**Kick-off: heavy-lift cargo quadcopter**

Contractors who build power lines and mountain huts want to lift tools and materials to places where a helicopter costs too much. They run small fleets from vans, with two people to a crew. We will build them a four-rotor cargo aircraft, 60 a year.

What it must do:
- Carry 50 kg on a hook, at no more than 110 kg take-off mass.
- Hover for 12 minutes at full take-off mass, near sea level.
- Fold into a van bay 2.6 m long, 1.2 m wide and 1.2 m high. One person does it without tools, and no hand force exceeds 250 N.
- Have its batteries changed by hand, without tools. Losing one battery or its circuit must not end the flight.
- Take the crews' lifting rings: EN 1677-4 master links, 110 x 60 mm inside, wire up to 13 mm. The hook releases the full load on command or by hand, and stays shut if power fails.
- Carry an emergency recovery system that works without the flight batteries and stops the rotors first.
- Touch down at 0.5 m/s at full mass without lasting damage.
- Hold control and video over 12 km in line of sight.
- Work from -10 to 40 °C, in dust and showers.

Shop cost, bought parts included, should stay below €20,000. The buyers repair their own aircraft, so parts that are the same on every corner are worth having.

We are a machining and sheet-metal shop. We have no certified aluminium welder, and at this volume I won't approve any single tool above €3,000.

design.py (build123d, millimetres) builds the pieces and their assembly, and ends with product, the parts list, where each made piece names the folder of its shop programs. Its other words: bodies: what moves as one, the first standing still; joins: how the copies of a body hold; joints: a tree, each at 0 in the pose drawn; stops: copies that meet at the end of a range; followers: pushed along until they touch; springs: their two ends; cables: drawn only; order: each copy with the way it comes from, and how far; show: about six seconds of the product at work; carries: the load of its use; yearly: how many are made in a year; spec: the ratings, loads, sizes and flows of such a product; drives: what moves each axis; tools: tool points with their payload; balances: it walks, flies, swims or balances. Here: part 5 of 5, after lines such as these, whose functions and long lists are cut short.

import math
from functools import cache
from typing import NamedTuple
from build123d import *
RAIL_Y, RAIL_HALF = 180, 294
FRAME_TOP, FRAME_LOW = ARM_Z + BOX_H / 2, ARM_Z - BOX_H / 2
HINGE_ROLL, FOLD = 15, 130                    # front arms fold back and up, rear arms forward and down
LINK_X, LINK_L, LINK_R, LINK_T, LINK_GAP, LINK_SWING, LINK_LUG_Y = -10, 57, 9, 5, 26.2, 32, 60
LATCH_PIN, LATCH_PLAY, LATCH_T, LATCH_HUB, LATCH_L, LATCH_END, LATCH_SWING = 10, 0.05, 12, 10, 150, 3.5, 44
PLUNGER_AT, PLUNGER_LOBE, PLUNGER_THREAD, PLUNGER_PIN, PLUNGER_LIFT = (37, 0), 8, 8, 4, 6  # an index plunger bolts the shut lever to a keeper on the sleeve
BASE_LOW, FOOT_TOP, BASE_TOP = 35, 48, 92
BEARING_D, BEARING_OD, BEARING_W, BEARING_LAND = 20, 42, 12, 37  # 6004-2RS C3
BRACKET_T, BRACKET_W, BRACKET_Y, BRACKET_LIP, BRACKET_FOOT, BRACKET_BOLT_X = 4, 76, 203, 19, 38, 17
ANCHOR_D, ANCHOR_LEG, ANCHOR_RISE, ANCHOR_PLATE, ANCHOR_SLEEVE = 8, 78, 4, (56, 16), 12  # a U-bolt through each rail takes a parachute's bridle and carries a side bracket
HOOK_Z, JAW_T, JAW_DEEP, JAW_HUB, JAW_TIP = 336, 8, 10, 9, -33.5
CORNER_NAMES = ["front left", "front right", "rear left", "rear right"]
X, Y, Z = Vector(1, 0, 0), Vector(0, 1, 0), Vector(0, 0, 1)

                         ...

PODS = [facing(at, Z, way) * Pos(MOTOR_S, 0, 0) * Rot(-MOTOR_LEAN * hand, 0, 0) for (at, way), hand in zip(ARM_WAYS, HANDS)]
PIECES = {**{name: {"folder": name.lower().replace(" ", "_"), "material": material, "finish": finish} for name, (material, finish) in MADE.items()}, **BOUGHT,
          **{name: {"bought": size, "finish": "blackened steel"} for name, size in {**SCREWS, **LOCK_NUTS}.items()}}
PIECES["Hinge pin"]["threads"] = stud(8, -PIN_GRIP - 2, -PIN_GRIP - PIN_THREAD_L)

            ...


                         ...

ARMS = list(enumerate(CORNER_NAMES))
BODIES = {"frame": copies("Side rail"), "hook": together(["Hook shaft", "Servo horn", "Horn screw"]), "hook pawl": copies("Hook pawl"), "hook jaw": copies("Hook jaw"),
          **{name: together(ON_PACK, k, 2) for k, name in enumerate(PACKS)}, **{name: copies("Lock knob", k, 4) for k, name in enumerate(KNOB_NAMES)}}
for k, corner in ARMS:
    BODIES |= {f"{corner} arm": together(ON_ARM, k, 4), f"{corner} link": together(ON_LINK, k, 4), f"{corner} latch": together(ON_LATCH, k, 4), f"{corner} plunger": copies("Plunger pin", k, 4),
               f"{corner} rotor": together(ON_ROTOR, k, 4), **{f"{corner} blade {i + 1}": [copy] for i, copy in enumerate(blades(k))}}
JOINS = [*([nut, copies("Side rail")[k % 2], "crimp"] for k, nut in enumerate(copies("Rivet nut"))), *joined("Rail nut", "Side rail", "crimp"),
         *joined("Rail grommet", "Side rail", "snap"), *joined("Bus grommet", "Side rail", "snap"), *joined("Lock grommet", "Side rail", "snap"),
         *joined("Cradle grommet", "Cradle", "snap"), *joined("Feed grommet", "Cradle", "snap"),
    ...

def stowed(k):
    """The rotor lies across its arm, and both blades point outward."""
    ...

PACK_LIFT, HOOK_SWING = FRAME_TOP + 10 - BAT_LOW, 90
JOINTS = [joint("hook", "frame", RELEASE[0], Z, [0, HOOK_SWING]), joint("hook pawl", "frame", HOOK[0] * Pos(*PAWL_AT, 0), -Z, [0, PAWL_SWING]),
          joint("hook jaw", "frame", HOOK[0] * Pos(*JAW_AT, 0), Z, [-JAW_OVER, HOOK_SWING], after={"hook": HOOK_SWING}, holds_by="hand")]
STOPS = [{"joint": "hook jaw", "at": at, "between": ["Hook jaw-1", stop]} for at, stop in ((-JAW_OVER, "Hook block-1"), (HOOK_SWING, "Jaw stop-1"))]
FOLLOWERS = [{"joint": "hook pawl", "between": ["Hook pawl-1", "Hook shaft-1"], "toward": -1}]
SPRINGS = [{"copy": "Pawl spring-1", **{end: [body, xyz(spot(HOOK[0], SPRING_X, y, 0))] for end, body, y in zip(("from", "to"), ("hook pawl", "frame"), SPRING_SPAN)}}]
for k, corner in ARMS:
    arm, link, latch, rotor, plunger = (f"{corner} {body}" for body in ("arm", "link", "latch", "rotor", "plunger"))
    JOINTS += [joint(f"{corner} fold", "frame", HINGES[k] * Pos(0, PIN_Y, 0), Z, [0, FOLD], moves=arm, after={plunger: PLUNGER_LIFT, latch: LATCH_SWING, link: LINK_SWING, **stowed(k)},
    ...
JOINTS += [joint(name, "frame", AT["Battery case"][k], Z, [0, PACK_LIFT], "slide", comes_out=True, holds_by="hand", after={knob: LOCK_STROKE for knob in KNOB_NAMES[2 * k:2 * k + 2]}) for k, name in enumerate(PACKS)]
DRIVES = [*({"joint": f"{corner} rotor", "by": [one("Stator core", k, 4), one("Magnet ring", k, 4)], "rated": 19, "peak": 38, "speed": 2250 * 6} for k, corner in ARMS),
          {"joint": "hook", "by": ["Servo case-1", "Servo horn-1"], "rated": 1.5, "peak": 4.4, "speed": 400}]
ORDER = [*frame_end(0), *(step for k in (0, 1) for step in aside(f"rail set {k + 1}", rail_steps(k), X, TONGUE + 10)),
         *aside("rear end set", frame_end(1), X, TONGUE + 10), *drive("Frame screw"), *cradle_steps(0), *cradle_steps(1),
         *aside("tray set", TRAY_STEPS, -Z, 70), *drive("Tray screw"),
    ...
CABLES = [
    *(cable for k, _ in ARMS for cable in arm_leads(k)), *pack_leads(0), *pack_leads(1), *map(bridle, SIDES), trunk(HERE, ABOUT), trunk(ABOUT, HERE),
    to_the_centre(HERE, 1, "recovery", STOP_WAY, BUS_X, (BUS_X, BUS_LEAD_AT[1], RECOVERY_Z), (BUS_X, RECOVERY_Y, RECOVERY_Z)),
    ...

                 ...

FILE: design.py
product = {
    "name": "Heavy-lift cargo quadcopter", "yearly": 60, "pieces": PIECES, "bodies": BODIES, "joins": JOINS, "joints": JOINTS, "stops": STOPS, "followers": FOLLOWERS, "springs": SPRINGS,
    "drives": DRIVES, "balances": True, "cables": CABLES, "order": ORDER,
    "tools": [{"on": "Hook jaw-1", "at": [0, 0, HOOK_Z], "payload_kg": 50}], "carries": [{"on": ["Hook jaw-1"], "newtons": 490}],
    "show": [{"light": True, "move": spun(3), "seconds": 1.6, "steady": True}, {"move": {**spun(4), "hook": HOOK_SWING}, "seconds": 0.5, "steady": True},
             {"move": {**spun(5), "hook jaw": HOOK_SWING}, "seconds": 0.5, "steady": True},
             {"move": {name: value + spun(5).get(name, 0) for k, corner in ARMS for name, value in {**stowed(k), f"{corner} plunger": PLUNGER_LIFT}.items()}, "seconds": 1},
             *({"move": {f"{corner} {name}": to for corner in CORNER_NAMES}, "seconds": seconds} for name, to, seconds in (("latch", LATCH_SWING, 0.4), ("link", LINK_SWING, 0.3), ("fold", FOLD, 2)))],
    "spec": {"grams": 60000, "volts": 68, "watts": 14500,  # 110 kg at take-off less the 50 kg payload; the power is that of hover
             "loads": [{"on": "Hook jaw-1", "newtons": 490, "way": [0, 0, -1], "at": [0, 0, HOOK_Z]},
                       {"on": "Anchor-1", "newtons": 2700, "way": [0, 0, 1], "at": [0, -RAIL_Y, FRAME_TOP + ANCHOR_RISE + BRACKET_BOLT_X]},  # each canopy's share of a 5 g opening
                       {"on": "Motor base-1", "newtons": 530, "way": xyz(heading(PODS[0], Z)), "at": xyz(spot(PODS[0], 0, 0, BASE_LOW + BEARING_W))}]}}  # full thrust
